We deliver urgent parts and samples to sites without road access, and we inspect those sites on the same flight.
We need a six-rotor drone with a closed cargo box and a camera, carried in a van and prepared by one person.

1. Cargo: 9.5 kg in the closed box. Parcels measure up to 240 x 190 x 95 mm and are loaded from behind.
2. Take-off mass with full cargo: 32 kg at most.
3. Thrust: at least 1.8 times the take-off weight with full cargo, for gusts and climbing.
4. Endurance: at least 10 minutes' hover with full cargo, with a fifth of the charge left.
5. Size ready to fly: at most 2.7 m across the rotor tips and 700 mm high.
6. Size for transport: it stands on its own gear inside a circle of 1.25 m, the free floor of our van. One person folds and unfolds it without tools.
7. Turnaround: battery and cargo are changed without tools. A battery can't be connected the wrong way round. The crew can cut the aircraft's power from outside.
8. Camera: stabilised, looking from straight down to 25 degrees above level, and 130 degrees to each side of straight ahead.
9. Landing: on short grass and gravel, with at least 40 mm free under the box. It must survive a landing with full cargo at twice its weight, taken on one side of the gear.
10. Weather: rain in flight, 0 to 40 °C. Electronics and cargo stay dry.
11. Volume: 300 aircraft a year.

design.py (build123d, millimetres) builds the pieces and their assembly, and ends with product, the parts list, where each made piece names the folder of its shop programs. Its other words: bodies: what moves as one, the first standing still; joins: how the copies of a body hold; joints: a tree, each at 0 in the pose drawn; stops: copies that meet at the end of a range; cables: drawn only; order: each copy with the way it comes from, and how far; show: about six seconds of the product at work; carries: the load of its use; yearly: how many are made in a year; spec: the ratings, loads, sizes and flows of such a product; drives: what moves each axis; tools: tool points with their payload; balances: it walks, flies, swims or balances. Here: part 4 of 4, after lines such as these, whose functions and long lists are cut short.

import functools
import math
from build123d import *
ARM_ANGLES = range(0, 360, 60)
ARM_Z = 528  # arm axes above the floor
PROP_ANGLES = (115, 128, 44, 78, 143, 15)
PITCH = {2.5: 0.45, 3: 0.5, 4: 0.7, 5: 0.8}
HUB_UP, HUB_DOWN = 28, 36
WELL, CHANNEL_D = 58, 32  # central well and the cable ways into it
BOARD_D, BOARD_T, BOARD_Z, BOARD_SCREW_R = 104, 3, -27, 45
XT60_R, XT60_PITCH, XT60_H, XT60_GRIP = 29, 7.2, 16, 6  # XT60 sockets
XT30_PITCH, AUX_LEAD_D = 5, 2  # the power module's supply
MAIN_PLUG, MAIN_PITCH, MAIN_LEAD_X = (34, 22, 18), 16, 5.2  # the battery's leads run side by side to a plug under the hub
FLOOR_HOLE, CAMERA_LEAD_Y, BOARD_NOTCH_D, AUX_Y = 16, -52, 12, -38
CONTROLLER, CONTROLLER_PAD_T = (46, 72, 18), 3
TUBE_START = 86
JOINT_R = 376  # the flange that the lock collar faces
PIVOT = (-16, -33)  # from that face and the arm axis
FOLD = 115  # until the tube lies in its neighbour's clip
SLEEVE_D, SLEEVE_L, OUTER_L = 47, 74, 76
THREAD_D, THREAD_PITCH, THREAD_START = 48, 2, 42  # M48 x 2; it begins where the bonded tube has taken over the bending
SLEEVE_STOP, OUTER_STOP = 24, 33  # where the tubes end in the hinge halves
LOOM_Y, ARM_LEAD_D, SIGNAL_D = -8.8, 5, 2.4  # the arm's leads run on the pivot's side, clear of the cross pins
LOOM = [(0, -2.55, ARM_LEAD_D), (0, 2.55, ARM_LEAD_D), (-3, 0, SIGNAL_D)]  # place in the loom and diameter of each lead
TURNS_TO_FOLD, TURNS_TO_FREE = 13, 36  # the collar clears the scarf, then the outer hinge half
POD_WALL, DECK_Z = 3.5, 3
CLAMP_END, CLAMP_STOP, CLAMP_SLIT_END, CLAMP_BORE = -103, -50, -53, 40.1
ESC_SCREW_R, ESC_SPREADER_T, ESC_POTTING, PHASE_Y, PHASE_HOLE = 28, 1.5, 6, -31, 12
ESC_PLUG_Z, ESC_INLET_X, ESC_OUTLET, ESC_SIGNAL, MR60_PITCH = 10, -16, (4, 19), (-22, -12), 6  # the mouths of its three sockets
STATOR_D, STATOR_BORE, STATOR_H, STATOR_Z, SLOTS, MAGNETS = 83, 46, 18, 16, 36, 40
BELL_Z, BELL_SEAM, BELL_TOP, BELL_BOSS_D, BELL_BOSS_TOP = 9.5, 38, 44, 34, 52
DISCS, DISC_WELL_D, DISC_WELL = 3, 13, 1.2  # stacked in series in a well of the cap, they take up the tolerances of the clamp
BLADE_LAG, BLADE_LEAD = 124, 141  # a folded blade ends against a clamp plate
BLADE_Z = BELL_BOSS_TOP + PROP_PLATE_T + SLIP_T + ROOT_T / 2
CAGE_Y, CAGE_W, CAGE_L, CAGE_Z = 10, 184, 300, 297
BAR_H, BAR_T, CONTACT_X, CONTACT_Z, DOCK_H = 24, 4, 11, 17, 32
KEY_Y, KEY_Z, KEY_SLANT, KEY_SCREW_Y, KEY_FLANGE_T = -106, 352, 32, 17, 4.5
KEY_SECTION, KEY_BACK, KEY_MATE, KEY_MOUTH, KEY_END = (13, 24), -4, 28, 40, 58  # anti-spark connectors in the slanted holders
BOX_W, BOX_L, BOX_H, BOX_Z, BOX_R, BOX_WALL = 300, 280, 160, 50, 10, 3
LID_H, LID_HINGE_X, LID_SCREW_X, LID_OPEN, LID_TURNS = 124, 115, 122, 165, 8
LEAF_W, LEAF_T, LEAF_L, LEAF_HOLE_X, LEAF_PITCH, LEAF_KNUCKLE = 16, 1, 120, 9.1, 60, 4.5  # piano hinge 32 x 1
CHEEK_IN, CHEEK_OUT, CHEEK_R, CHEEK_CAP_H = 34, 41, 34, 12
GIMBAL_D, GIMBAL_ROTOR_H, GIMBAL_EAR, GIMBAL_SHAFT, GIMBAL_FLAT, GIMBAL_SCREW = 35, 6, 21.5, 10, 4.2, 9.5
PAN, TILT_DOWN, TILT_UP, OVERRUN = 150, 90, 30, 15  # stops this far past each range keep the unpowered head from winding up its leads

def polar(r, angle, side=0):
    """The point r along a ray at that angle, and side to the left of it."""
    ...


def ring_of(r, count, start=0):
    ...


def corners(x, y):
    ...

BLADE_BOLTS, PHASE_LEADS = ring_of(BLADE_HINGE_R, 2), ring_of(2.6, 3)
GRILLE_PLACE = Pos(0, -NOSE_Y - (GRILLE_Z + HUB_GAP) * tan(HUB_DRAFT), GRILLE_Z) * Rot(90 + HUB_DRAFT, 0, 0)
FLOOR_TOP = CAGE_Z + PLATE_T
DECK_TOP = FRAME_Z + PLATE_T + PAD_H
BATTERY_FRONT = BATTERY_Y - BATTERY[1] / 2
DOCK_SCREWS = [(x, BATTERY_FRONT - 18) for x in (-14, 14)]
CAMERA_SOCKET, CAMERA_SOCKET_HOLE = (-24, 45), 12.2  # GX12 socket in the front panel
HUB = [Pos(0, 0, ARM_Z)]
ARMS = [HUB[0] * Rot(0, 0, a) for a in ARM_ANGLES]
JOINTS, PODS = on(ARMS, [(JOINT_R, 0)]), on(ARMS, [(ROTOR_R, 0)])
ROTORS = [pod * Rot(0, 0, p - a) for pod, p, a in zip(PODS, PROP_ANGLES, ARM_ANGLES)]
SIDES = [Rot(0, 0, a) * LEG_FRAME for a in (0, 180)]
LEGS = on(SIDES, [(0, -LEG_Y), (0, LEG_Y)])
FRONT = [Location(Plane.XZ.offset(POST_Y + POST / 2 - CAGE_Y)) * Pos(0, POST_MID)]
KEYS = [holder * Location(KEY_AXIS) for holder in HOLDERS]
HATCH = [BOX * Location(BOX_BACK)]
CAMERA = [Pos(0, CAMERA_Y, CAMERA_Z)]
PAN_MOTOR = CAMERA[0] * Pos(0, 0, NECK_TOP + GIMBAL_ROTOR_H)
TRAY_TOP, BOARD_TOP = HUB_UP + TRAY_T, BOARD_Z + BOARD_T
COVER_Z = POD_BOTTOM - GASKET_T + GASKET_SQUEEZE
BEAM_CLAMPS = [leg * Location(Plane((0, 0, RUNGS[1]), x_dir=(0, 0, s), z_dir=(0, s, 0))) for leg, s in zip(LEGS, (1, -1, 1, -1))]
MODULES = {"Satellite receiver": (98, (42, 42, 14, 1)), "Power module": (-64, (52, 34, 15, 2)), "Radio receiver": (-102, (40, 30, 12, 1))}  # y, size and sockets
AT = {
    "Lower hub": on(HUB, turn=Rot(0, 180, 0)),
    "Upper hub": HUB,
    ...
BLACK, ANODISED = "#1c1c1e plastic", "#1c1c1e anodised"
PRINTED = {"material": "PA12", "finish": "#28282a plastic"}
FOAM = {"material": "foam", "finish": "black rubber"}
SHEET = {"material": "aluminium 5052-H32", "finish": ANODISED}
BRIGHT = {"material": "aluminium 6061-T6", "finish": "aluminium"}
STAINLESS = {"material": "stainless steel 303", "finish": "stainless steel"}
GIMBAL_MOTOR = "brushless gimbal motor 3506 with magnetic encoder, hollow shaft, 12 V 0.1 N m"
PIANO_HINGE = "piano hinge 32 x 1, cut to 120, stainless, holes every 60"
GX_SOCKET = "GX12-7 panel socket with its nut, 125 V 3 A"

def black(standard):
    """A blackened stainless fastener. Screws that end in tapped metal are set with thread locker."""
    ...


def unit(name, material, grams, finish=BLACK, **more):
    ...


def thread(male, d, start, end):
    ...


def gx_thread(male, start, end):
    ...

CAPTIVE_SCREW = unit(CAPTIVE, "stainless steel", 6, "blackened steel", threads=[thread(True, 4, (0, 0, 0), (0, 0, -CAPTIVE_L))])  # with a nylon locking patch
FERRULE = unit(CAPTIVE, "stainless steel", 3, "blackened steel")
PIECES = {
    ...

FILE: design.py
    "Deck grommet": unit("rubber grommet for a 20 mm hole, 20 x 15, 1.5 mm panel", "rubber", 1.9, "black rubber"),
    "Main grommet": unit("split rubber grommet for a 40 mm hole, 40 x 32, 1.5 mm panel", "rubber", 4.5, "black rubber"),
    "Front panel": {"folder": "front_panel", **SHEET},
    "Front nut": {"bought": "CLINCH M3"},
    "Front screw": black("ISO7380 M4x10"),
    "Camera socket": unit(GX_SOCKET, "zinc alloy", 6, "nickel", threads=[gx_thread(True, 0, 9.5)]),
    "Camera nut": unit(GX_SOCKET, "zinc alloy", 1, "nickel", threads=[gx_thread(False, 0, 2)]),
    "Camera plug": unit("GX aviation plug GX12-7, 7 contacts, 5 mm cable, 125 V, 3 A", "zinc alloy", 13, "blackened steel", threads=[gx_thread(False, 5, 10)]),
    "Side panel": {"folder": "side_panel", **SHEET},
    "Side screw": black("ISO7380 M4x10"),
    "Side nut": {"bought": "CLINCH M3"},
    "Plug holder": {"folder": "plug_holder", **PRINTED},
    "Holder screw": black("ISO7380 M3x8"),
    "Isolator socket": unit("anti-spark power connector, socket, 8 mm contacts, 150 A, 300 A for 30 s", "PA6", 22),
    "Isolator pin": unit("slotted spring pin ISO 8752 3 x 20", "stainless steel", 0.7, "blackened steel"),
    "Isolator plug": unit("anti-spark power connector, bridging plug, 8 mm contacts, 150 A, 300 A for 30 s", "PA6", 28, "#38383a plastic"),
    "Battery rail": {"folder": "battery_rail", "material": "acetal (POM)", "finish": BLACK},
    "Rail screw": black("ISO10642 M3x8"),
    "Rail nut": {"bought": "CLINCH M3"},
    "Hanger bolt": black("ISO7380 M4x35"),
    "Battery socket": unit("blind-mate battery connector, floating 8 mm pins, 150 A, 300 A for 30 s, with three signal pins", "PA6-GF30", 55, threads=[thread(False, 4, (x, y - BATTERY_FRONT, 0), (x, y - BATTERY_FRONT, 12)) for x, y in DOCK_SCREWS]),
    "Battery": unit("lithium polymer battery 12S 44.4 V 22 Ah 25C in a hard case, with 300 A fuse, protection board, current sensing, thermistor and CAN port", "ABS", 6000),
    "Battery bar": {"folder": "battery_bar", **SHEET},
    "Bar pad": {"folder": "bar_pad", **FOAM},
    "Bar ferrule": FERRULE,
    "Bar screw": CAPTIVE_SCREW,
    "Cargo box": {"folder": "cargo_box", "material": "HDPE", "finish": "#343436 plastic"},
    "Backing strip": {"folder": "backing_strip", **BRIGHT},
    "Strip standoff": {"bought": "STANDOFF M4x8"},
    "Vent plug": unit("push-in breather plug for a 12 mm hole", "rubber", 2, "black rubber"),
    "Fixed leaf": unit(PIANO_HINGE, "stainless steel", 18, "blackened steel"),
    "Moving leaf": unit(PIANO_HINGE, "stainless steel", 15, "blackened steel"),
    "Box rivet": unit("ISO 15977 blind rivet 3.2 x 8", "aluminium", 0.4, "aluminium", set=True),
    "Lid rivet": unit("ISO 15977 blind rivet 3.2 x 6", "aluminium", 0.3, "aluminium", set=True),
    "Box lid": {"folder": "box_lid", **SHEET},
    "Hatch seal": {"folder": "hatch_seal", **FOAM},
    "Rivet nut": unit("rivet nut M4, closed end, flat head, grip 0.5 to 3", "steel", 2, "zinc steel", set=True, threads=[thread(False, 4, (0, 0, -4.2), (0, 0, -8.7))]),
    "Lid ferrule": FERRULE,
    "Lid screw": CAPTIVE_SCREW,
    "Camera bracket": {"folder": "camera_bracket", **SHEET},
    "Bracket screw": black("ISO7380 M3x8"),
    "Damper": unit("gimbal damping ball 14 x 10, for 6 mm holes in 3 mm plates", "silicone rubber", 1.5, "black rubber"),
    "Gimbal plate": {"folder": "gimbal_plate", **SHEET},
    "Pan stop pin": unit("slotted spring pin ISO 8752 3 x 8", "stainless steel", 0.3, "blackened steel"),
    "Gimbal stator": unit(GIMBAL_MOTOR, "aluminium", 32),
    "Gimbal rotor": unit(GIMBAL_MOTOR, "steel", 20, threads=[thread(False, 2.5, (x, y, -GIMBAL_ROTOR_H), (x, y, -1)) for x, y in ring_of(GIMBAL_SCREW, 2, 90)]),
    "Pan motor screw": black("ISO7380 M2.5x5"),
    "Yoke": {"folder": "yoke", **PRINTED},
    "Yoke screw": black("ISO7380 M2.5x8"),
    "Tilt motor screw": black("TAPPING 2.2x6.5"),
    "Cheek cap": {"folder": "cheek_cap", **PRINTED},
    "Cheek screw": black("TAPPING 2.2x9.5"),
    "Tilt outer ring": {"bought": "BEARING 688"},
    "Tilt inner ring": {"bought": "BEARING 688"},
    "Trunnion": {"folder": "trunnion", **STAINLESS},
    "Front shell": {"folder": "front_shell", **PRINTED},
    "Ball insert": {"bought": "INSERT M3x6"},
    "Ball set screw": black("ISO4026 M3x12"),
    "Rear shell": {"folder": "rear_shell", **PRINTED},
    "Camera block": unit("zoom camera block 10x, 12 V 4 W", "aluminium", 130),
    "Gimbal controller": unit("two-axis gimbal controller with inertial sensor, 12 V", "ABS", 14),
    "Window": unit("optical window 42 x 1, coated", "glass", 3.5, "#2c3036"),
    "Block screw": black("TAPPING 2.9x9.5"),
    "Shell screw": black("TAPPING 2.9x9.5"),
}


# ---------------------------------------------------------------- bodies, joins and joints

def every(*names):
    return [f"{name}-{k + 1}" for name in names for k in range(len(AT[name]))]


def share(k, parts, *names):
    """The copies that belong to the k-th of so many equal units (arms, legs, sides)."""
    return [copy for name in names for copy in every(name)[(k - 1) * len(AT[name]) // parts:k * len(AT[name]) // parts]]


def point(frame, *p):
    return [round(v, 3) for v in (frame * Pos(*p)).position]


def way(frame, *v):
    return [round(c, 5) for c in ((frame * Pos(*v)).position - frame.position).normalized()]


def blades(k):
    return share((k + 1) // 2, 3, "Blade CCW" if k % 2 else "Blade CW")


def joined(names, other, how):
    return [[copy, other, how] for copy in every(*names)]


SIX = range(1, 7)
SPIN = {k: 1 if k % 2 else -1 for k in SIX}  # neighbours turn opposite ways
UNLOCKED = 360 * TURNS_TO_FOLD
PARKED = {k: (a + 90 - p + 180) % 360 - 180 for k, a, p in zip(SIX, ARM_ANGLES, PROP_ANGLES)}  # propeller clamp across the arm
BLADES_IN = {f"blade {k}{side}": angle for k in SIX for side, angle in (("a", 90), ("b", -90))}
STOWED = {**{f"rotor {k}": PARKED[k] for k in SIX}, **BLADES_IN}

BODIES = {"frame": []}
JOINS = [
    *joined(["Leg insert"], "Lower hub-1", "press"),  # the inserts are melted in; their knurls, 0.4 larger than the holes, are not drawn
    *joined(["Top insert"], "Upper hub-1", "press"),
    *joined(["Hub grommet"], "Lower hub-1", "press"),  # grommets, dampers and the vent plug are buttoned in and held by their lips
    *joined(["Hub nut", "Root nut"], "Lower hub-1", "press"),  # their knurls, 0.3 larger than the barrels, keep them from turning and dropping and are not drawn
    *joined(["Hub gasket"], "Lower hub-1", "glue"),
    *joined(["Arm socket", "Main socket"], "Power board-1", "solder"),
    ["Main plug-1", "Main socket-1", "snap"],
    *joined(["Controller pad", *MODULES], "Avionics plate-1", "glue"),  # pad, seal and all electronic modules sit on double-sided tape and peel off
    ["Flight controller-1", "Controller pad-1", "glue"],
    ["Canopy seal-1", "Upper hub-1", "glue"],
    *joined(["Frame nut"], "Cage frame-1", "press"),
    *joined(["Front nut"], "Front panel-1", "press"),
    *joined(["Rail nut", "Battery key"], "Cage floor-1", "press"),
    *joined(["Deck grommet", "Main grommet"], "Cage deck-1", "press"),
    *joined(["Bar ferrule"], "Battery bar-1", "press"),
    ["Bar pad-1", "Battery bar-1", "glue"],
    ["Lid ferrule-1", "Box lid-1", "press"],
    ["Hatch seal-1", "Box lid-1", "glue"],
    *joined(["Strip standoff"], "Cargo box-1", "press"),
    ["Vent plug-1", "Cargo box-1", "press"],
    ["Rivet nut-1", "Cargo box-1", "crimp"],
    *joined(["Damper"], "Camera bracket-1", "press"),
    *joined(["Damper"], "Gimbal plate-1", "press"),
    ["Pan stop pin-1", "Gimbal plate-1", "press"],
    ["Tilt outer ring-1", "Yoke-1", "press"],
    ["Window-1", "Front shell-1", "glue"],
    *joined(["Ball insert"], "Front shell-1", "press"),
    ["Tilt inner ring-1", "Trunnion-1", "press"],
    ["Gimbal controller-1", "Camera block-1", "glue"],
]
for k in (1, 2):
    JOINS += [[f"Isolator pin-{k}", f"Plug holder-{k}", "press"], [f"Isolator plug-{k}", f"Isolator socket-{k}", "press"],  # every plug is held by its sprung contacts
              *[[copy, f"Side panel-{k}", "press"] for copy in share(k, 2, "Side nut")],
              *[[copy, f"Skid-{k}", "press"] for copy in share(k, 2, "Skid cap")],
              *[[copy, f"Skid-{k}", "glue"] for copy in share(k, 2, "Skid tee")],
              *[[copy, f"Backing strip-{k}", "press"] for copy in share(k, 2, "Strip standoff")],
              *[[copy, rung, "glue"] for name, rung in zip(("Rung tee", "Beam clamp"), share(k, 2, "Rung")) for copy in share(k, 2, name)]]
for k, leg in enumerate(every("Leg"), 1):
    JOINS += [[copy, leg, "glue"] for copy in share(k, 4, "Skid tee", "Rung tee", "Beam clamp", "Leg socket")] + [[copy, leg, "press"] for copy in share(k, 4, "Leg pin")]
AXES, STOPS, DRIVES = [], [], []
for k, joint, rotor in zip(SIX, JOINTS, ROTORS):
    neighbour = (k - 2) % 6 + 1  # the arm that this one folds toward
    BODIES[f"arm {k}"] = share(k, 6, "Outer hinge", "Pivot bush", "Outer tube", "Tube rivet", "Pod base", "Pod clamp screw", "Pod locating screw", "Stator post", "Post screw", "Stator",
                               "Bearing outer ring", "Outer spacer", "Lead seal", "Speed controller", "Controller screw", "Pod plug", "Motor plug", "Pod gasket", "Pod cover", "Cover screw")
    BODIES[f"collar {k}"] = share(k, 6, "Lock collar", "Collar ring")
    BODIES[f"rotor {k}"] = share(k, 6, "Magnet ring", "Bell cap", "Motor shaft", "Bearing inner ring", "Inner spacer", "Shaft retainer", "Retainer screw", "Prop plate", "Prop screw",
                                 "Blade washer", "Prop cap", "Prop cap screw", "Blade spring", "Blade bolt", "Blade nut")
    JOINS += [[f"Arm plug-{k}", f"Arm socket-{k}", "press"], [f"Inner tube-{k}", f"Inner hinge-{k}", "glue"], [f"Outer tube-{k}", f"Outer hinge-{k}", "glue"],
              [f"Lead seal-{k}", f"Pod base-{k}", "press"], [f"Pod base-{k}", f"Outer tube-{k}", "clamp"],
              [f"Stator-{k}", f"Stator post-{k}", "glue"], [f"Bell cap-{k}", f"Magnet ring-{k}", "press"], [f"Motor shaft-{k}", f"Bell cap-{k}", "press"],  # the magnet ring is bonded as well
              *[[copy, f"Inner tube-{k}", "press"] for copy in share(k, 6, "Crush sleeve")],
              *[[copy, f"Inner tube-{k}", "glue"] for copy in share(k, 6, "Arm bung")],
              *[[copy, f"Speed controller-{k}", "press"] for copy in share(k, 6, "Pod plug", "Motor plug")],
              *[[copy, f"Outer hinge-{k}", "press"] for copy in share(k, 6, "Pivot bush")],
              *[[copy, f"Stator post-{k}", "press"] for copy in share(k, 6, "Bearing outer ring")]]
    AXES += [
        {"name": f"fold {k}", "type": "hinge", "on": "frame", "moves": f"arm {k}", "at": point(joint, *PIVOT, 0), "axis": [0, 0, -1], "range": [0, FOLD],
         "after": {**STOWED, f"lock {k}": UNLOCKED, f"lock {neighbour}": UNLOCKED, f"fold {neighbour}": 85}},  # all six arms are swung to 85 degrees before any is closed
        {"name": f"lock {k}", "type": "screw", "on": f"arm {k}", "moves": f"collar {k}", "at": point(joint, 0, 0, 0), "axis": way(joint, 1, 0, 0), "pitch": THREAD_PITCH,
         "range": [0, 360 * TURNS_TO_FREE], "comes_out": True, "holds_by": [f"Collar ring-{k}", f"Inner hinge-{k}"]},
        {"name": f"rotor {k}", "type": "hinge", "on": f"arm {k}", "moves": f"rotor {k}", "at": point(rotor, 0, 0, STATOR_Z), "axis": [0, 0, 1]}]
    for side, blade, bush, bolt, washer in zip("ab", blades(k), share(k, 6, "Blade bush"), BLADE_BOLTS, share(k, 6, "Blade washer")[1::2]):
        BODIES[f"blade {k}{side}"] = [blade, bush]
        JOINS.append([bush, blade, "press"])
        AXES.append({"name": f"blade {k}{side}", "type": "hinge", "on": f"rotor {k}", "moves": f"blade {k}{side}", "at": point(rotor, *bolt, BLADE_Z), "axis": [0, 0, 1],
                     "range": sorted([-SPIN[k] * BLADE_LAG, SPIN[k] * BLADE_LEAD]), "holds_by": [washer, blade]})
    STOPS += [{"joint": f"fold {k}", "at": 0, "between": [f"Outer hinge-{k}", f"Inner hinge-{k}"]},
              {"joint": f"lock {k}", "at": 0, "between": [f"Lock collar-{k}", f"Inner hinge-{k}"]},
              {"joint": f"fold {k}", "at": FOLD, "between": [f"Outer tube-{k}", f"Arm clip-{neighbour}"]}]  # in the last 4 degrees the tube springs each jaw aside by its barb
    DRIVES.append({"joint": f"rotor {k}", "by": [f"Stator-{k}", f"Magnet ring-{k}"], "rated": 2.5, "peak": 5, "speed": 21000})  # 57 N of thrust at 2400 rpm, 118 N at 3500
BODIES["yoke"] = ["Gimbal rotor-1", "Gimbal stator-2", *every("Yoke", "Yoke screw", "Tilt motor screw", "Cheek cap", "Cheek screw", "Tilt outer ring")]
BODIES["ball"] = ["Gimbal rotor-2", *every("Front shell", "Ball insert", "Ball set screw", "Rear shell", "Camera block", "Gimbal controller", "Window", "Block screw", "Shell screw", "Trunnion", "Tilt inner ring")]
BODIES["lid"] = every("Box lid", "Hatch seal", "Moving leaf", "Lid rivet", "Lid ferrule")
BODIES["lid screw"] = every("Lid screw")
AXES += [
    {"name": "pan", "type": "hinge", "on": "frame", "moves": "yoke", "at": point(PAN_MOTOR, 0, 0, 0), "axis": [0, 0, 1], "range": [-PAN, PAN]},
    {"name": "tilt", "type": "hinge", "on": "yoke", "moves": "ball", "at": point(CAMERA[0], 0, 0, 0), "axis": [-1, 0, 0], "range": [-TILT_DOWN, TILT_UP]},
    {"name": "lid screw", "type": "screw", "on": "lid", "moves": "lid screw", "at": point(HATCH[0], LID_SCREW_X, 0, 0), "axis": [0, 1, 0], "pitch": PITCH[4], "range": [0, 360 * LID_TURNS]},
    {"name": "lid", "type": "hinge", "on": "frame", "moves": "lid", "at": point(HATCH[0], -LID_HINGE_X, 0, LEAF_KNUCKLE / 2), "axis": [0, 0, -1], "range": [0, LID_OPEN], "after": {"lid screw": 360 * LID_TURNS}},
]
DRIVES += [{"joint": name, "by": [f"Gimbal stator-{k}", f"Gimbal rotor-{k}"], "rated": 0.1, "peak": 0.2, "speed": 90} for k, name in ((1, "pan"), (2, "tilt"))]


# ---------------------------------------------------------------- order of assembly

ABOVE, BELOW, AHEAD, BEHIND, RIGHT, LEFT = [0, 0, 1], [0, 0, -1], [0, -1, 0], [0, 1, 0], [1, 0, 0], [-1, 0, 0]


def put(copies, start=None, travel=60):
    return {"put": copies, "from": start, "travel": travel} if start else {"put": copies}


def group(name, steps, start, travel):
    return [{"group": name, "steps": steps}, put([f"@{name}"], start, travel)]


def inner_arm_steps(k):
    own = lambda *names: share(k, 6, *names)
    frame = JOINTS[k - 1]
    out, back = way(frame, *RIGHT), way(frame, *LEFT)
    return [put(own("Inner hinge")), put(own("Inner tube"), back), put(own("Arm clip"), way(frame, *BEHIND)), put(own("Crush sleeve"), ABOVE), put(own("Sleeve bolt"), ABOVE), put(own("Sleeve nut"), BELOW),
            put(own("Arm bung")[:1], back), put(own("Arm bung")[1:], out, 80)]


def outer_arm_steps(k):
    """They follow when the hub is bolted shut."""
    own = lambda *names: share(k, 6, *names)
    frame = JOINTS[k - 1]
    out, back = way(frame, *RIGHT), way(frame, *LEFT)
    upper, lower = [list(pair) for pair in zip(own("Bearing outer ring"), own("Bearing inner ring"))]
    post = [put(own("Stator post")), put(upper, BELOW), put(own("Outer spacer") + own("Inner spacer")[1:], BELOW), put(lower, BELOW), put(own("Stator"), ABOVE)]
    bell = [put(own("Bell cap")), put(own("Magnet ring"), BELOW), put(own("Motor shaft"), ABOVE), put(own("Inner spacer")[:1], BELOW)]
    pod = [put(own("Pod base")), *group(f"stator {k}", post, ABOVE, 40), put(own("Post screw"), BELOW), *group(f"bell {k}", bell, ABOVE, 50),
           *[put(own(name), BELOW) for name in ("Shaft retainer", "Retainer screw", "Lead seal")]]
    cover = [put(own("Pod cover")), put(own("Speed controller", "Pod gasket"), ABOVE), put(own("Controller screw"), ABOVE), put(own("Pod plug"), back, 20), put(own("Motor plug"), out, 20)]
    outer = [put(own("Outer hinge")), put(own("Outer tube"), out), put(own("Pivot bush", "Tube rivet")[0::2], ABOVE), put(own("Pivot bush", "Tube rivet")[1::2], BELOW)]
    return [*group(f"outer arm {k}", outer, way(frame, 1, -1, 0), 110), put(own("Pivot bolt"), ABOVE), put(own("Pivot nut"), BELOW),
            *group(f"collar {k}", [put(own("Lock collar")), put(own("Collar ring"), back)], out, 420),
            *group(f"pod {k}", pod, out, 70), put(own("Pod locating screw", "Pod clamp screw"), ABOVE), *group(f"cover {k}", cover, BELOW, 30), put(own("Cover screw"), BELOW)]


def propeller_steps(k):
    """Built upside down on its two bolts from blades paired to 20 g mm, balanced on its pilot hole, and fitted as one."""
    own = lambda *names: share(k, 6, *names)
    steps = [put(own("Prop cap")), *[put(own("Blade spring")[n::DISCS], ABOVE) for n in range(DISCS)], put(own("Blade bolt"), ABOVE), put(own("Blade washer")[1::2], BELOW)]
    for side, blade, bush in zip("ab", blades(k), own("Blade bush")):
        steps += group(f"blade {k}{side}", [put([blade]), put([bush], ABOVE)], BELOW, 40)
    steps += [put(own("Blade washer")[0::2], BELOW), put(own("Prop plate"), BELOW), put(own("Blade nut"), BELOW)]
    return [*group(f"propeller {k}", steps, ABOVE, 40), put(own("Prop screw", "Prop cap screw"), ABOVE)]


def side_steps(k):
    own = lambda *names: share(k, 2, *names)
    frame = SIDES[k - 1]
    up, out, fore, aft = [way(frame, *v) for v in (ABOVE, RIGHT, AHEAD, BEHIND)]
    steps = [put(own("Skid")), put(own("Skid tee")[:1], fore, 220), put(own("Skid tee")[1:], aft, 220), put(own("Skid cap")[:1], fore), put(own("Skid cap")[1:], aft), put(own("Leg"), up)]
    for letter, rung, ends in zip("ab", own("Rung"), (own("Rung tee"), own("Beam clamp"))):
        steps += group(f"rung {k}{letter}", [put([rung]), put(ends[:1], fore), put(ends[1:], aft)], up, 400)
    steps += [put(own("Pinch screw")[:2], fore, 20), put(own("Pinch screw")[2:], aft, 20), put(own("Pinch nut")[:2], aft, 20), put(own("Pinch nut")[2:], fore, 20)]
    return steps + [put(own("Leg socket"), up), put(own("Leg pin"), out)]


def beam_steps(k):
    own = lambda *names: share(k, 4, *names)
    outside, inside = way(BEAM_CLAMPS[k - 1], *BELOW), way(BEAM_CLAMPS[k - 1], *ABOVE)
    between_rungs = [[30 * v for v in inside], [250 * v for v in way(LEGS[k - 1], 1, 0, -1.2)]]
    return [put(own("Beam washer")[:1], outside, 20), put(own("Beam bolt"), outside, 30), *[{"put": [copy], "path": between_rungs} for copy in own("Beam washer", "Beam nut")[1:]]]


def panel_steps(k, out):
    own = lambda *names: share(k, 2, *names)
    key = KEYS[k - 1]
    panel = [put(own("Side panel")), put(own("Side nut"), [-v for v in out])]
    holder = [put(own("Plug holder")), put(own("Isolator socket"), way(key, *BELOW)), put(own("Isolator pin"), AHEAD)]
    return [*group(f"side panel {k}", panel, out, 60), put(own("Side screw"), out), *group(f"isolator {k}", holder, way(key, *ABOVE), 30), put(own("Holder screw"), out)]


def strip_steps(k):
    return [{"group": f"strip {k}", "steps": [put([f"Backing strip-{k}"]), put(share(k, 2, "Strip standoff"), BELOW)]}, {"put": [f"@strip {k}"], "path": [[0, 0, -130], [0, 260, 0]]}]


CAGE_STEPS = [put(every("Cage floor")), put(every("Rail nut", "Battery key"), BELOW), put(every("Battery rail"), ABOVE), put(every("Rail screw"), ABOVE),
              put(every("Cage post", "Battery socket"), ABOVE), put(every("Floor screw"), BELOW), *panel_steps(1, RIGHT), *panel_steps(2, LEFT)]
LID_STEPS = [put(every("Fixed leaf", "Moving leaf")), put(every("Box lid"), BEHIND), put(every("Lid rivet"), BEHIND), put(every("Lid ferrule", "Lid screw"), BEHIND), put(every("Hatch seal"), AHEAD)]
FRONT_STEPS = [put(every("Front panel")), put(every("Front nut", "Camera socket"), BEHIND), put(every("Camera nut"), AHEAD)]
LOAD_STEPS = [
    put(every("Cargo box")), put(every("Vent plug"), RIGHT), put(every("Rivet nut"), BEHIND), *strip_steps(1), *strip_steps(2),
    *group("cage", [*CAGE_STEPS, put(every("Cross beam"), BELOW), put(every("Beam screw"), ABOVE, 140)], ABOVE, 60), put(every("Hanger bolt"), ABOVE, 170),
    *group("lid", LID_STEPS, BEHIND, 40), put(every("Box rivet"), BEHIND), *group("front panel", FRONT_STEPS, AHEAD, 60), put(every("Front screw"), AHEAD),
    *group("cage frame", [put(every("Cage frame")), put(every("Frame nut", "Battery guide"), BELOW), put(every("Guide screw"), ABOVE)], ABOVE, 60),
    *[put(every(*names), ABOVE) for names in (["Corner pad"], ["Pad screw"], ["Cage deck"], ["Deck screw", "Deck grommet", "Main grommet"])],
]
BAR_STEPS = [put(every("Battery bar")), put(every("Bar ferrule", "Bar screw"), BEHIND), put(every("Bar pad"), AHEAD)]
BALL_STEPS = [put(every("Front shell")), put(every("Window"), AHEAD), *[put(every(name), BEHIND, 80) for name in ("Ball insert", "Camera block", "Block screw", "Gimbal controller")]]
MOUNT_STEPS = [put(every("Camera bracket")), put(every("Damper"), ABOVE), *group("gimbal plate", [put(every("Gimbal plate")), put(every("Pan stop pin"), ABOVE)], ABOVE, 60),
               put(["Gimbal stator-1", "Gimbal rotor-1"], ABOVE), put(every("Pan motor screw"), ABOVE)]
TRUNNION_STEPS = [put(every("Tilt outer ring", "Tilt inner ring")), put(every("Trunnion"), LEFT)]  # pressed over a sleeve under the inner ring; the pair then goes into the yoke by the outer ring
CAMERA_STEPS = [
    *MOUNT_STEPS, put(every("Yoke"), BELOW), put(every("Yoke screw"), BELOW, 120), *group("ball", BALL_STEPS, AHEAD, 100),
    *group("trunnion", TRUNNION_STEPS, LEFT, 60), put(["Gimbal stator-2", "Gimbal rotor-2"], RIGHT), put(every("Tilt motor screw"), RIGHT),
    *[put(every(name), BEHIND, 40) for name in ("Ball set screw", "Rear shell", "Shell screw")],
    *[put(share(k, 2, name), side) for k, side in ((1, RIGHT), (2, LEFT)) for name in ("Cheek cap", "Cheek screw")],
]
ORDER = [
    put(every("Lower hub")), put(every("Leg insert", "Hub nut", "Root nut", "Hub grommet"), BELOW), put(every("Hub gasket"), ABOVE), put(every("Grille"), AHEAD), put(every("Grille screw"), way(GRILLE_PLACE, 0, 0, 1)),
    *group("power board", [put(every("Power board")), put(every("Arm socket"), ABOVE), put(every("Main socket"), BELOW)], ABOVE, 60), put(every("Board screw"), ABOVE),
    *[step for k in SIX for step in group(f"inner arm {k}", inner_arm_steps(k), ABOVE, 60)], put(every("Arm plug"), ABOVE),
    *group("upper hub", [put(every("Upper hub")), put(every("Top insert", "Canopy seal"), ABOVE)], ABOVE, 100), put(every("Hub washer"), ABOVE), put(every("Clamp bolt", "Root bolt"), ABOVE),
    *[step for k in (1, 2) for step in group(f"leg frame {k}", side_steps(k), BELOW, 60)], put(every("Socket screw"), BELOW, 20),
    {"group": "cage and box", "steps": LOAD_STEPS}, {"put": ["@cage and box"], "path": [[0, 0, -25], [0, -450, 0]]}, *[step for k in (1, 2, 3, 4) for step in beam_steps(k)],
    put(every("Main plug"), BELOW, 15), *[step for k in SIX for step in outer_arm_steps(k)],
    put(every("Avionics plate"), ABOVE), put(every("Plate screw"), ABOVE), put(every("Controller pad", *MODULES), ABOVE), put(every("Flight controller"), ABOVE),
    *group("camera", CAMERA_STEPS, AHEAD, 100), put(every("Bracket screw", "Camera plug"), AHEAD, 30),
    put(every("Canopy"), ABOVE, 100), put(every("Canopy washer"), ABOVE, 80), put(every("Canopy screw"), ABOVE, 80),
    put(every("Battery"), BEHIND, 300), *group("battery bar", BAR_STEPS, BEHIND, 60), *[step for k in SIX for step in propeller_steps(k)],
    *[put([f"Isolator plug-{k}"], way(KEYS[k - 1], 0, 0, 1), 45) for k in (1, 2)],
]


# ---------------------------------------------------------------- cables

def run(body, frame, *stations):
    """Points of a cable on one body: place and direction, both in that frame."""
    return [[body, point(frame, *p), way(frame, *v)] for p, v in stations]


def cable(d, colour, *runs):
    return {"d": d, "finish": f"{colour} rubber", "through": [station for part in runs for station in part]}


# Rails
# 44.4 V, 50.4 V when full; 90 A in hover with the full payload and 290 A at full thrust: battery with its 300 A fuse, its socket, one anti-spark plug in each pole,
#   25 mm2 leads, main plug, power board. The flight controller reads the battery's current and allows more than 150 A for 30 s only.
#   The board clamps surges at 82 V, below what the speed controllers, the power module and its own capacitors stand.
#   Pulling either anti-spark plug cuts all drives; in flight the radio's stop command does, and each speed controller stops without its signal.
# 44.4 V, 15 A in hover and 48 A at full thrust, six times: the board's 60 A fuse, XT60 plug, two 12 AWG wires in braided sleeves, XT60 plug, speed controller (80 A),
#   MR60 plug, three phase leads, stator. The motors have no brake or encoder. Each speed controller has a signal lead from the flight controller.
# 44.4 V, 1.2 A through the board's 3 A fuse, XT30 plug and two 20 AWG wires: power module.
# The battery's current, cell voltages and temperature: signal pins of its socket, CAN lead, power module, flight controller.
#   The module's CAN port is isolated, so the lead bridges no anti-spark plug.
# 5 V, 3 A from the power module: flight controller, and through it the satellite and radio receivers.
# 12 V, 3 A from the power module, commands from the flight controller and video to the radio link: GX12 plug on the cage's front, hollow pan shaft, trunnion,
#   gimbal controller. That feeds the camera block, drives the pan and the tilt motor and reads their encoders.
CABLES = []
COIL_START, COIL_R, COIL_PITCH, COIL_QUARTERS = 464, 11.5, 80, 10
PLUG_TOP, SOCKET_Z, POD_LEAD_Z = BOARD_TOP + XT60_H + XT60_GRIP, TRAY_TOP + CONTROLLER_PAD_T + CONTROLLER[2] / 2, COVER_Z + ESC_PLUG_Z
for k, angle, arm, pod in zip(SIX, ARM_ANGLES, ARMS, PODS):
    def in_arm(y, z):
        """Through both bungs and the hinge; loose turns in the outer tube give the 50 mm that folding draws out."""
        coil = [((COIL_START + COIL_PITCH * n / 4, *polar(-COIL_R, 90 * n)), (COIL_PITCH, *polar(-2 * math.pi * COIL_R, 90 * n + 90))) for n in range(1, COIL_QUARTERS + 1)]
        loom, spread = arm * Pos(0, y, z), arm * Pos(0, 1.4 * y, 1.4 * z)
        return run("frame", loom, ((TUBE_START, LOOM_Y, 0), RIGHT), ((JOINT_R - SLEEVE_STOP, LOOM_Y, 0), RIGHT)) + run(f"arm {k}", loom, ((JOINT_R + OUTER_L, LOOM_Y, 0), RIGHT)) + run(f"arm {k}", spread, *coil)

    for s, colour, (y, z, d) in zip((-1, 1), ("red", "black"), LOOM):
        CABLES.append(cable(d, colour, run("frame", arm, ((XT60_R, s * XT60_PITCH / 2, PLUG_TOP), ABOVE), ((XT60_R + 16, s * XT60_PITCH / 2, PLUG_TOP + 16), RIGHT)),
                            in_arm(y, z), run(f"arm {k}", pod, *[((x, s * XT60_PITCH / 2, POD_LEAD_Z), RIGHT) for x in (CLAMP_END, ESC_INLET_X - XT60_GRIP)])))
    x, y = polar(1, angle)
    side, slot = math.copysign(1, x), 12 * round(y)
    out_of_well = ((side * 38, 22 * round(y) + (0 if slot else -side * 10), 27), (0, 0.4 * round(y), -1))
    CABLES.append(cable(SIGNAL_D, "white", run("frame", HUB[0], ((side * (CONTROLLER[0] / 2 - 1), slot, SOCKET_Z), (side, 0, 0)), out_of_well), run("frame", arm, ((WELL, -12, 2), RIGHT)),
                        in_arm(*LOOM[2][:2]), run(f"arm {k}", pod, *[((x, ESC_SIGNAL[1], POD_LEAD_Z), RIGHT) for x in (CLAMP_END, ESC_SIGNAL[0])])))
    for (x, y), n in zip(PHASE_LEADS, (0, -1, 1)):  # half a turn of slack lets the cover hang below the pod
        CABLES.append(cable(3, "black", run(f"arm {k}", pod, ((x, PHASE_Y + y, STATOR_Z - 3), BELOW), ((x, PHASE_Y + y, DECK_Z), BELOW), ((x + 9.5, PHASE_Y - 3.2 * n, DECK_Z - 9.5), RIGHT),
                                            ((25 + 3.2 * n, -2, POD_LEAD_Z), BEHIND), ((ESC_OUTLET[0] + XT60_GRIP, ESC_OUTLET[1] + MR60_PITCH * n, POD_LEAD_Z), LEFT))))
WORLD = Pos(0, 0, 0)
MAIN_D, MAIN_BEND, MAIN_LOW, MAIN_HIGH = 10, 31, 350, 416  # the two poles lie together from the isolators on, so their fields cancel at the compass
for s, key, colour in ((1, KEYS[0], "red"), (-1, KEYS[1], "black")):
    x = s * MAIN_LEAD_X
    CABLES.append(cable(MAIN_D, colour, run("frame", WORLD, ((s * 22, KEY_Y, FLOOR_TOP + 24), (s, 0, 0))), run("frame", key, ((0, -6, KEY_BACK), ABOVE))))
    CABLES.append(cable(MAIN_D, "black", run("frame", key, ((0, 6, KEY_BACK), BELOW)),
                        run("frame", WORLD, ((s * 67.5, KEY_Y, MAIN_LOW), (-s, 0, 0)), ((x + s * MAIN_BEND, KEY_Y, MAIN_LOW), (-s, 0, 0)), ((x, KEY_Y, MAIN_LOW + MAIN_BEND + 2), ABOVE),
                            ((x, KEY_Y + MAIN_BEND + 2, MAIN_HIGH), BEHIND), ((x, -MAIN_BEND, MAIN_HIGH), BEHIND), ((x, 0, MAIN_HIGH + MAIN_BEND), ABOVE), ((x, 0, ARM_Z + BOARD_Z - 2 * MAIN_PLUG[2]), ABOVE))))
MODULE_Z = TRAY_TOP + 7
AUX = [((0, AUX_Y, 8), ABOVE), ((13, AUX_Y, 21), RIGHT), ((27, -37, 21), (1, 0.1, 0)), ((39, -37, 33), (0, -0.3, 1)), ((41, -53, 44), AHEAD), ((29, -70, MODULE_Z + 0.5), LEFT)]
for s, colour in ((1, "red"), (-1, "black")):
    CABLES.append(cable(AUX_LEAD_D, colour, run("frame", HUB[0], ((s * XT30_PITCH / 2, AUX_Y, BOARD_TOP), ABOVE)), run("frame", HUB[0] * Pos(s, -s, -s), *AUX),
                        run("frame", HUB[0] * Pos(0, -s, -s), ((25, -70, MODULE_Z + 0.5), LEFT))))
DATA_X, DATA_Y = 4, -96  # the CAN lead rises in front of the battery and passes both grommets beside the camera's leads
CABLES += [
    cable(SIGNAL_D, "black", run("frame", WORLD, ((-16, DATA_Y, FLOOR_TOP + DOCK_H), ABOVE)),
          run("frame", Pos(CAMERA_SOCKET[0] + DATA_X, 0), ((0, DATA_Y, 402), ABOVE), ((0, DATA_Y + 12, 414), BEHIND), ((0, CAMERA_LEAD_Y - 15, 414), BEHIND), ((0, CAMERA_LEAD_Y, DECK_TOP), ABOVE)),
          run("frame", HUB[0], ((DATA_X, CAMERA_LEAD_Y, -HUB_DOWN - 4), ABOVE), ((DATA_X, CAMERA_LEAD_Y, 8), ABOVE), ((17, -49, 21), (1, 0.3, 0)), ((36, -41, 19), (1, 0.6, 0)),
              ((49, -35, 30), (0.3, -0.2, 1)), ((50, -47, 40), (-0.2, -1, 0)), ((37, -58, MODULE_Z), LEFT), ((25, -58, MODULE_Z), LEFT))),
    cable(SIGNAL_D, "black", run("frame", HUB[0], ((-25, -58, MODULE_Z), LEFT), ((-40, -41, 40), BEHIND), ((-22, -24, SOCKET_Z), RIGHT))),
    cable(SIGNAL_D, "black", run("frame", HUB[0], ((20, 98, MODULE_Z), RIGHT), ((42, 76, 40), AHEAD), ((42, 44, 40), AHEAD), ((22, 24, SOCKET_Z), LEFT))),
    cable(SIGNAL_D, "black", run("frame", HUB[0], ((19, -102, MODULE_Z), RIGHT), ((50, -70, 42), BEHIND), ((50, -46, 46), BEHIND), ((22, -24, SOCKET_Z), LEFT))),
]
CORE_D = 1.2
CORES = [Pos(x, y, x * y / 0.6) for x, y in corners(0.6, 0.6)]  # four thin leads side by side
SUPPLY = [((-25, -70, MODULE_Z), LEFT), ((-44, -52, 42), BEHIND)]
COMMANDS = [((-22, 24, SOCKET_Z), LEFT), ((-48, 0, 46), AHEAD), ((-46, -20, 42), AHEAD)]
VIDEO = [((-19, -102, MODULE_Z), LEFT), ((-46, -76, 42), BEHIND), ((-44, -52, 42), BEHIND)]

for core, start, colour in zip(CORES, (SUPPLY, SUPPLY, COMMANDS, VIDEO), ("red", "black", "black", "black")):
    CABLES.append(cable(CORE_D, colour, run("frame", core * HUB[0], *start, ((-39, -34, 28), (0.3, 0, -1)), ((-14, -48, 19), (1, -0.5, 0)), ((0, CAMERA_LEAD_Y, 5), BELOW), ((0, CAMERA_LEAD_Y, -HUB_DOWN - 4), BELOW)),
                        run("frame", core * Pos(CAMERA_SOCKET[0], 0), ((0, CAMERA_LEAD_Y, DECK_TOP), BELOW), ((0, CAMERA_LEAD_Y - 15, 414), AHEAD), ((0, -90, 414), AHEAD)),
                        run("frame", core * FRONT[0], ((*CAMERA_SOCKET, -9.5), ABOVE))))


def through_gimbal(core, z):
    """Down the hollow pan shaft, through the yoke and the trunnion, to the controller's socket at that height."""
    camera = core * CAMERA[0]
    return (run("frame", core * PAN_MOTOR, ((0, 5.5, 13), AHEAD), ((0, 0, 7), BELOW))
            + run("yoke", camera, ((0, 0, 60), BELOW), ((-8, 0, 52.5), LEFT), ((-26, 0, 47), (-1, 0, -0.7)), ((-36.5, 0, 31), (-0.3, 0, -1)), ((-43, 0, 19), (-0.6, 0, -1)), ((-49, 0, 6.5), BELOW))
            + run("ball", camera, ((-42.5, 0, 0), RIGHT), ((-28, 0, 0), RIGHT), ((-21.5, 7, 0), BEHIND), ((-21.5, 23, z), BEHIND), ((-14.5, 30, z), RIGHT)))


for s, feed, core, colour in zip((1, -1), CORES[:2], CORES[2:], ("red", "black")):
    camera = core * CAMERA[0]
    CABLES += [
        cable(CORE_D, colour, run("frame", feed * FRONT[0], ((*CAMERA_SOCKET, 34.5), ABOVE)), through_gimbal(feed, 6)),
        cable(CORE_D, colour, run("frame", core * PAN_MOTOR, ((0, 11, 7.5), ABOVE)), through_gimbal(core, -6)),
        cable(CORE_D, colour, run("ball", camera, ((14.5, 30, -6), RIGHT), ((21.5, 23, -6), AHEAD), ((21.5, 7, 0), AHEAD), ((28, 0, 0), RIGHT)), run("yoke", camera, ((CHEEK_OUT + 4, 0, s * 2.3), RIGHT))),
        cable(CORE_D, colour, run("ball", camera, ((14.5, 30, 6), RIGHT), ((17, 30, 6), RIGHT), ((23, 24, 6), AHEAD), ((17.5, 18, 6), LEFT))),
    ]


def spun(turns):
    return {f"rotor {k}": SPIN[k] * 360 * turns for k in SIX}


product = {
    "name": "Heavy-lift folding hexacopter with cargo box",
    "yearly": 300,
    "pieces": PIECES,
    "bodies": BODIES,
    "joins": JOINS,
    "joints": AXES,
    "stops": STOPS,
    "drives": DRIVES,
    "tools": [{"on": "Cargo box-1", "at": [0, CAGE_Y, BOX_Z + BOX_WALL], "payload_kg": 9.5}],
    "balances": True,
    "carries": [{"on": ["Cargo box-1"], "newtons": 95}],
    "cables": CABLES,
    "order": ORDER,
    "show": [
        {"move": {**spun(1), "pan": 80, "tilt": -40}, "seconds": 1, "steady": True},
        {"move": {**spun(3), "pan": -80, "tilt": -85}, "seconds": 1.6, "steady": True},
        {"move": {**{f"rotor {k}": SPIN[k] * 360 * 4 + PARKED[k] for k in SIX}, "pan": 0, "tilt": 0}, "seconds": 1},
        {"move": {**BLADES_IN, **{f"lock {k}": UNLOCKED for k in SIX}}, "seconds": 1},
        {"move": {f"fold {k}": FOLD for k in SIX}, "seconds": 1.4},
    ],
    "spec": {
        "grams": 22500,
        "volts": 44.4,
        "watts": 4000,
        "loads": [{"on": "Bell cap-1", "newtons": 150, "way": ABOVE, "at": point(PODS[0], 0, 0, BELL_BOSS_TOP)}],
    },
}
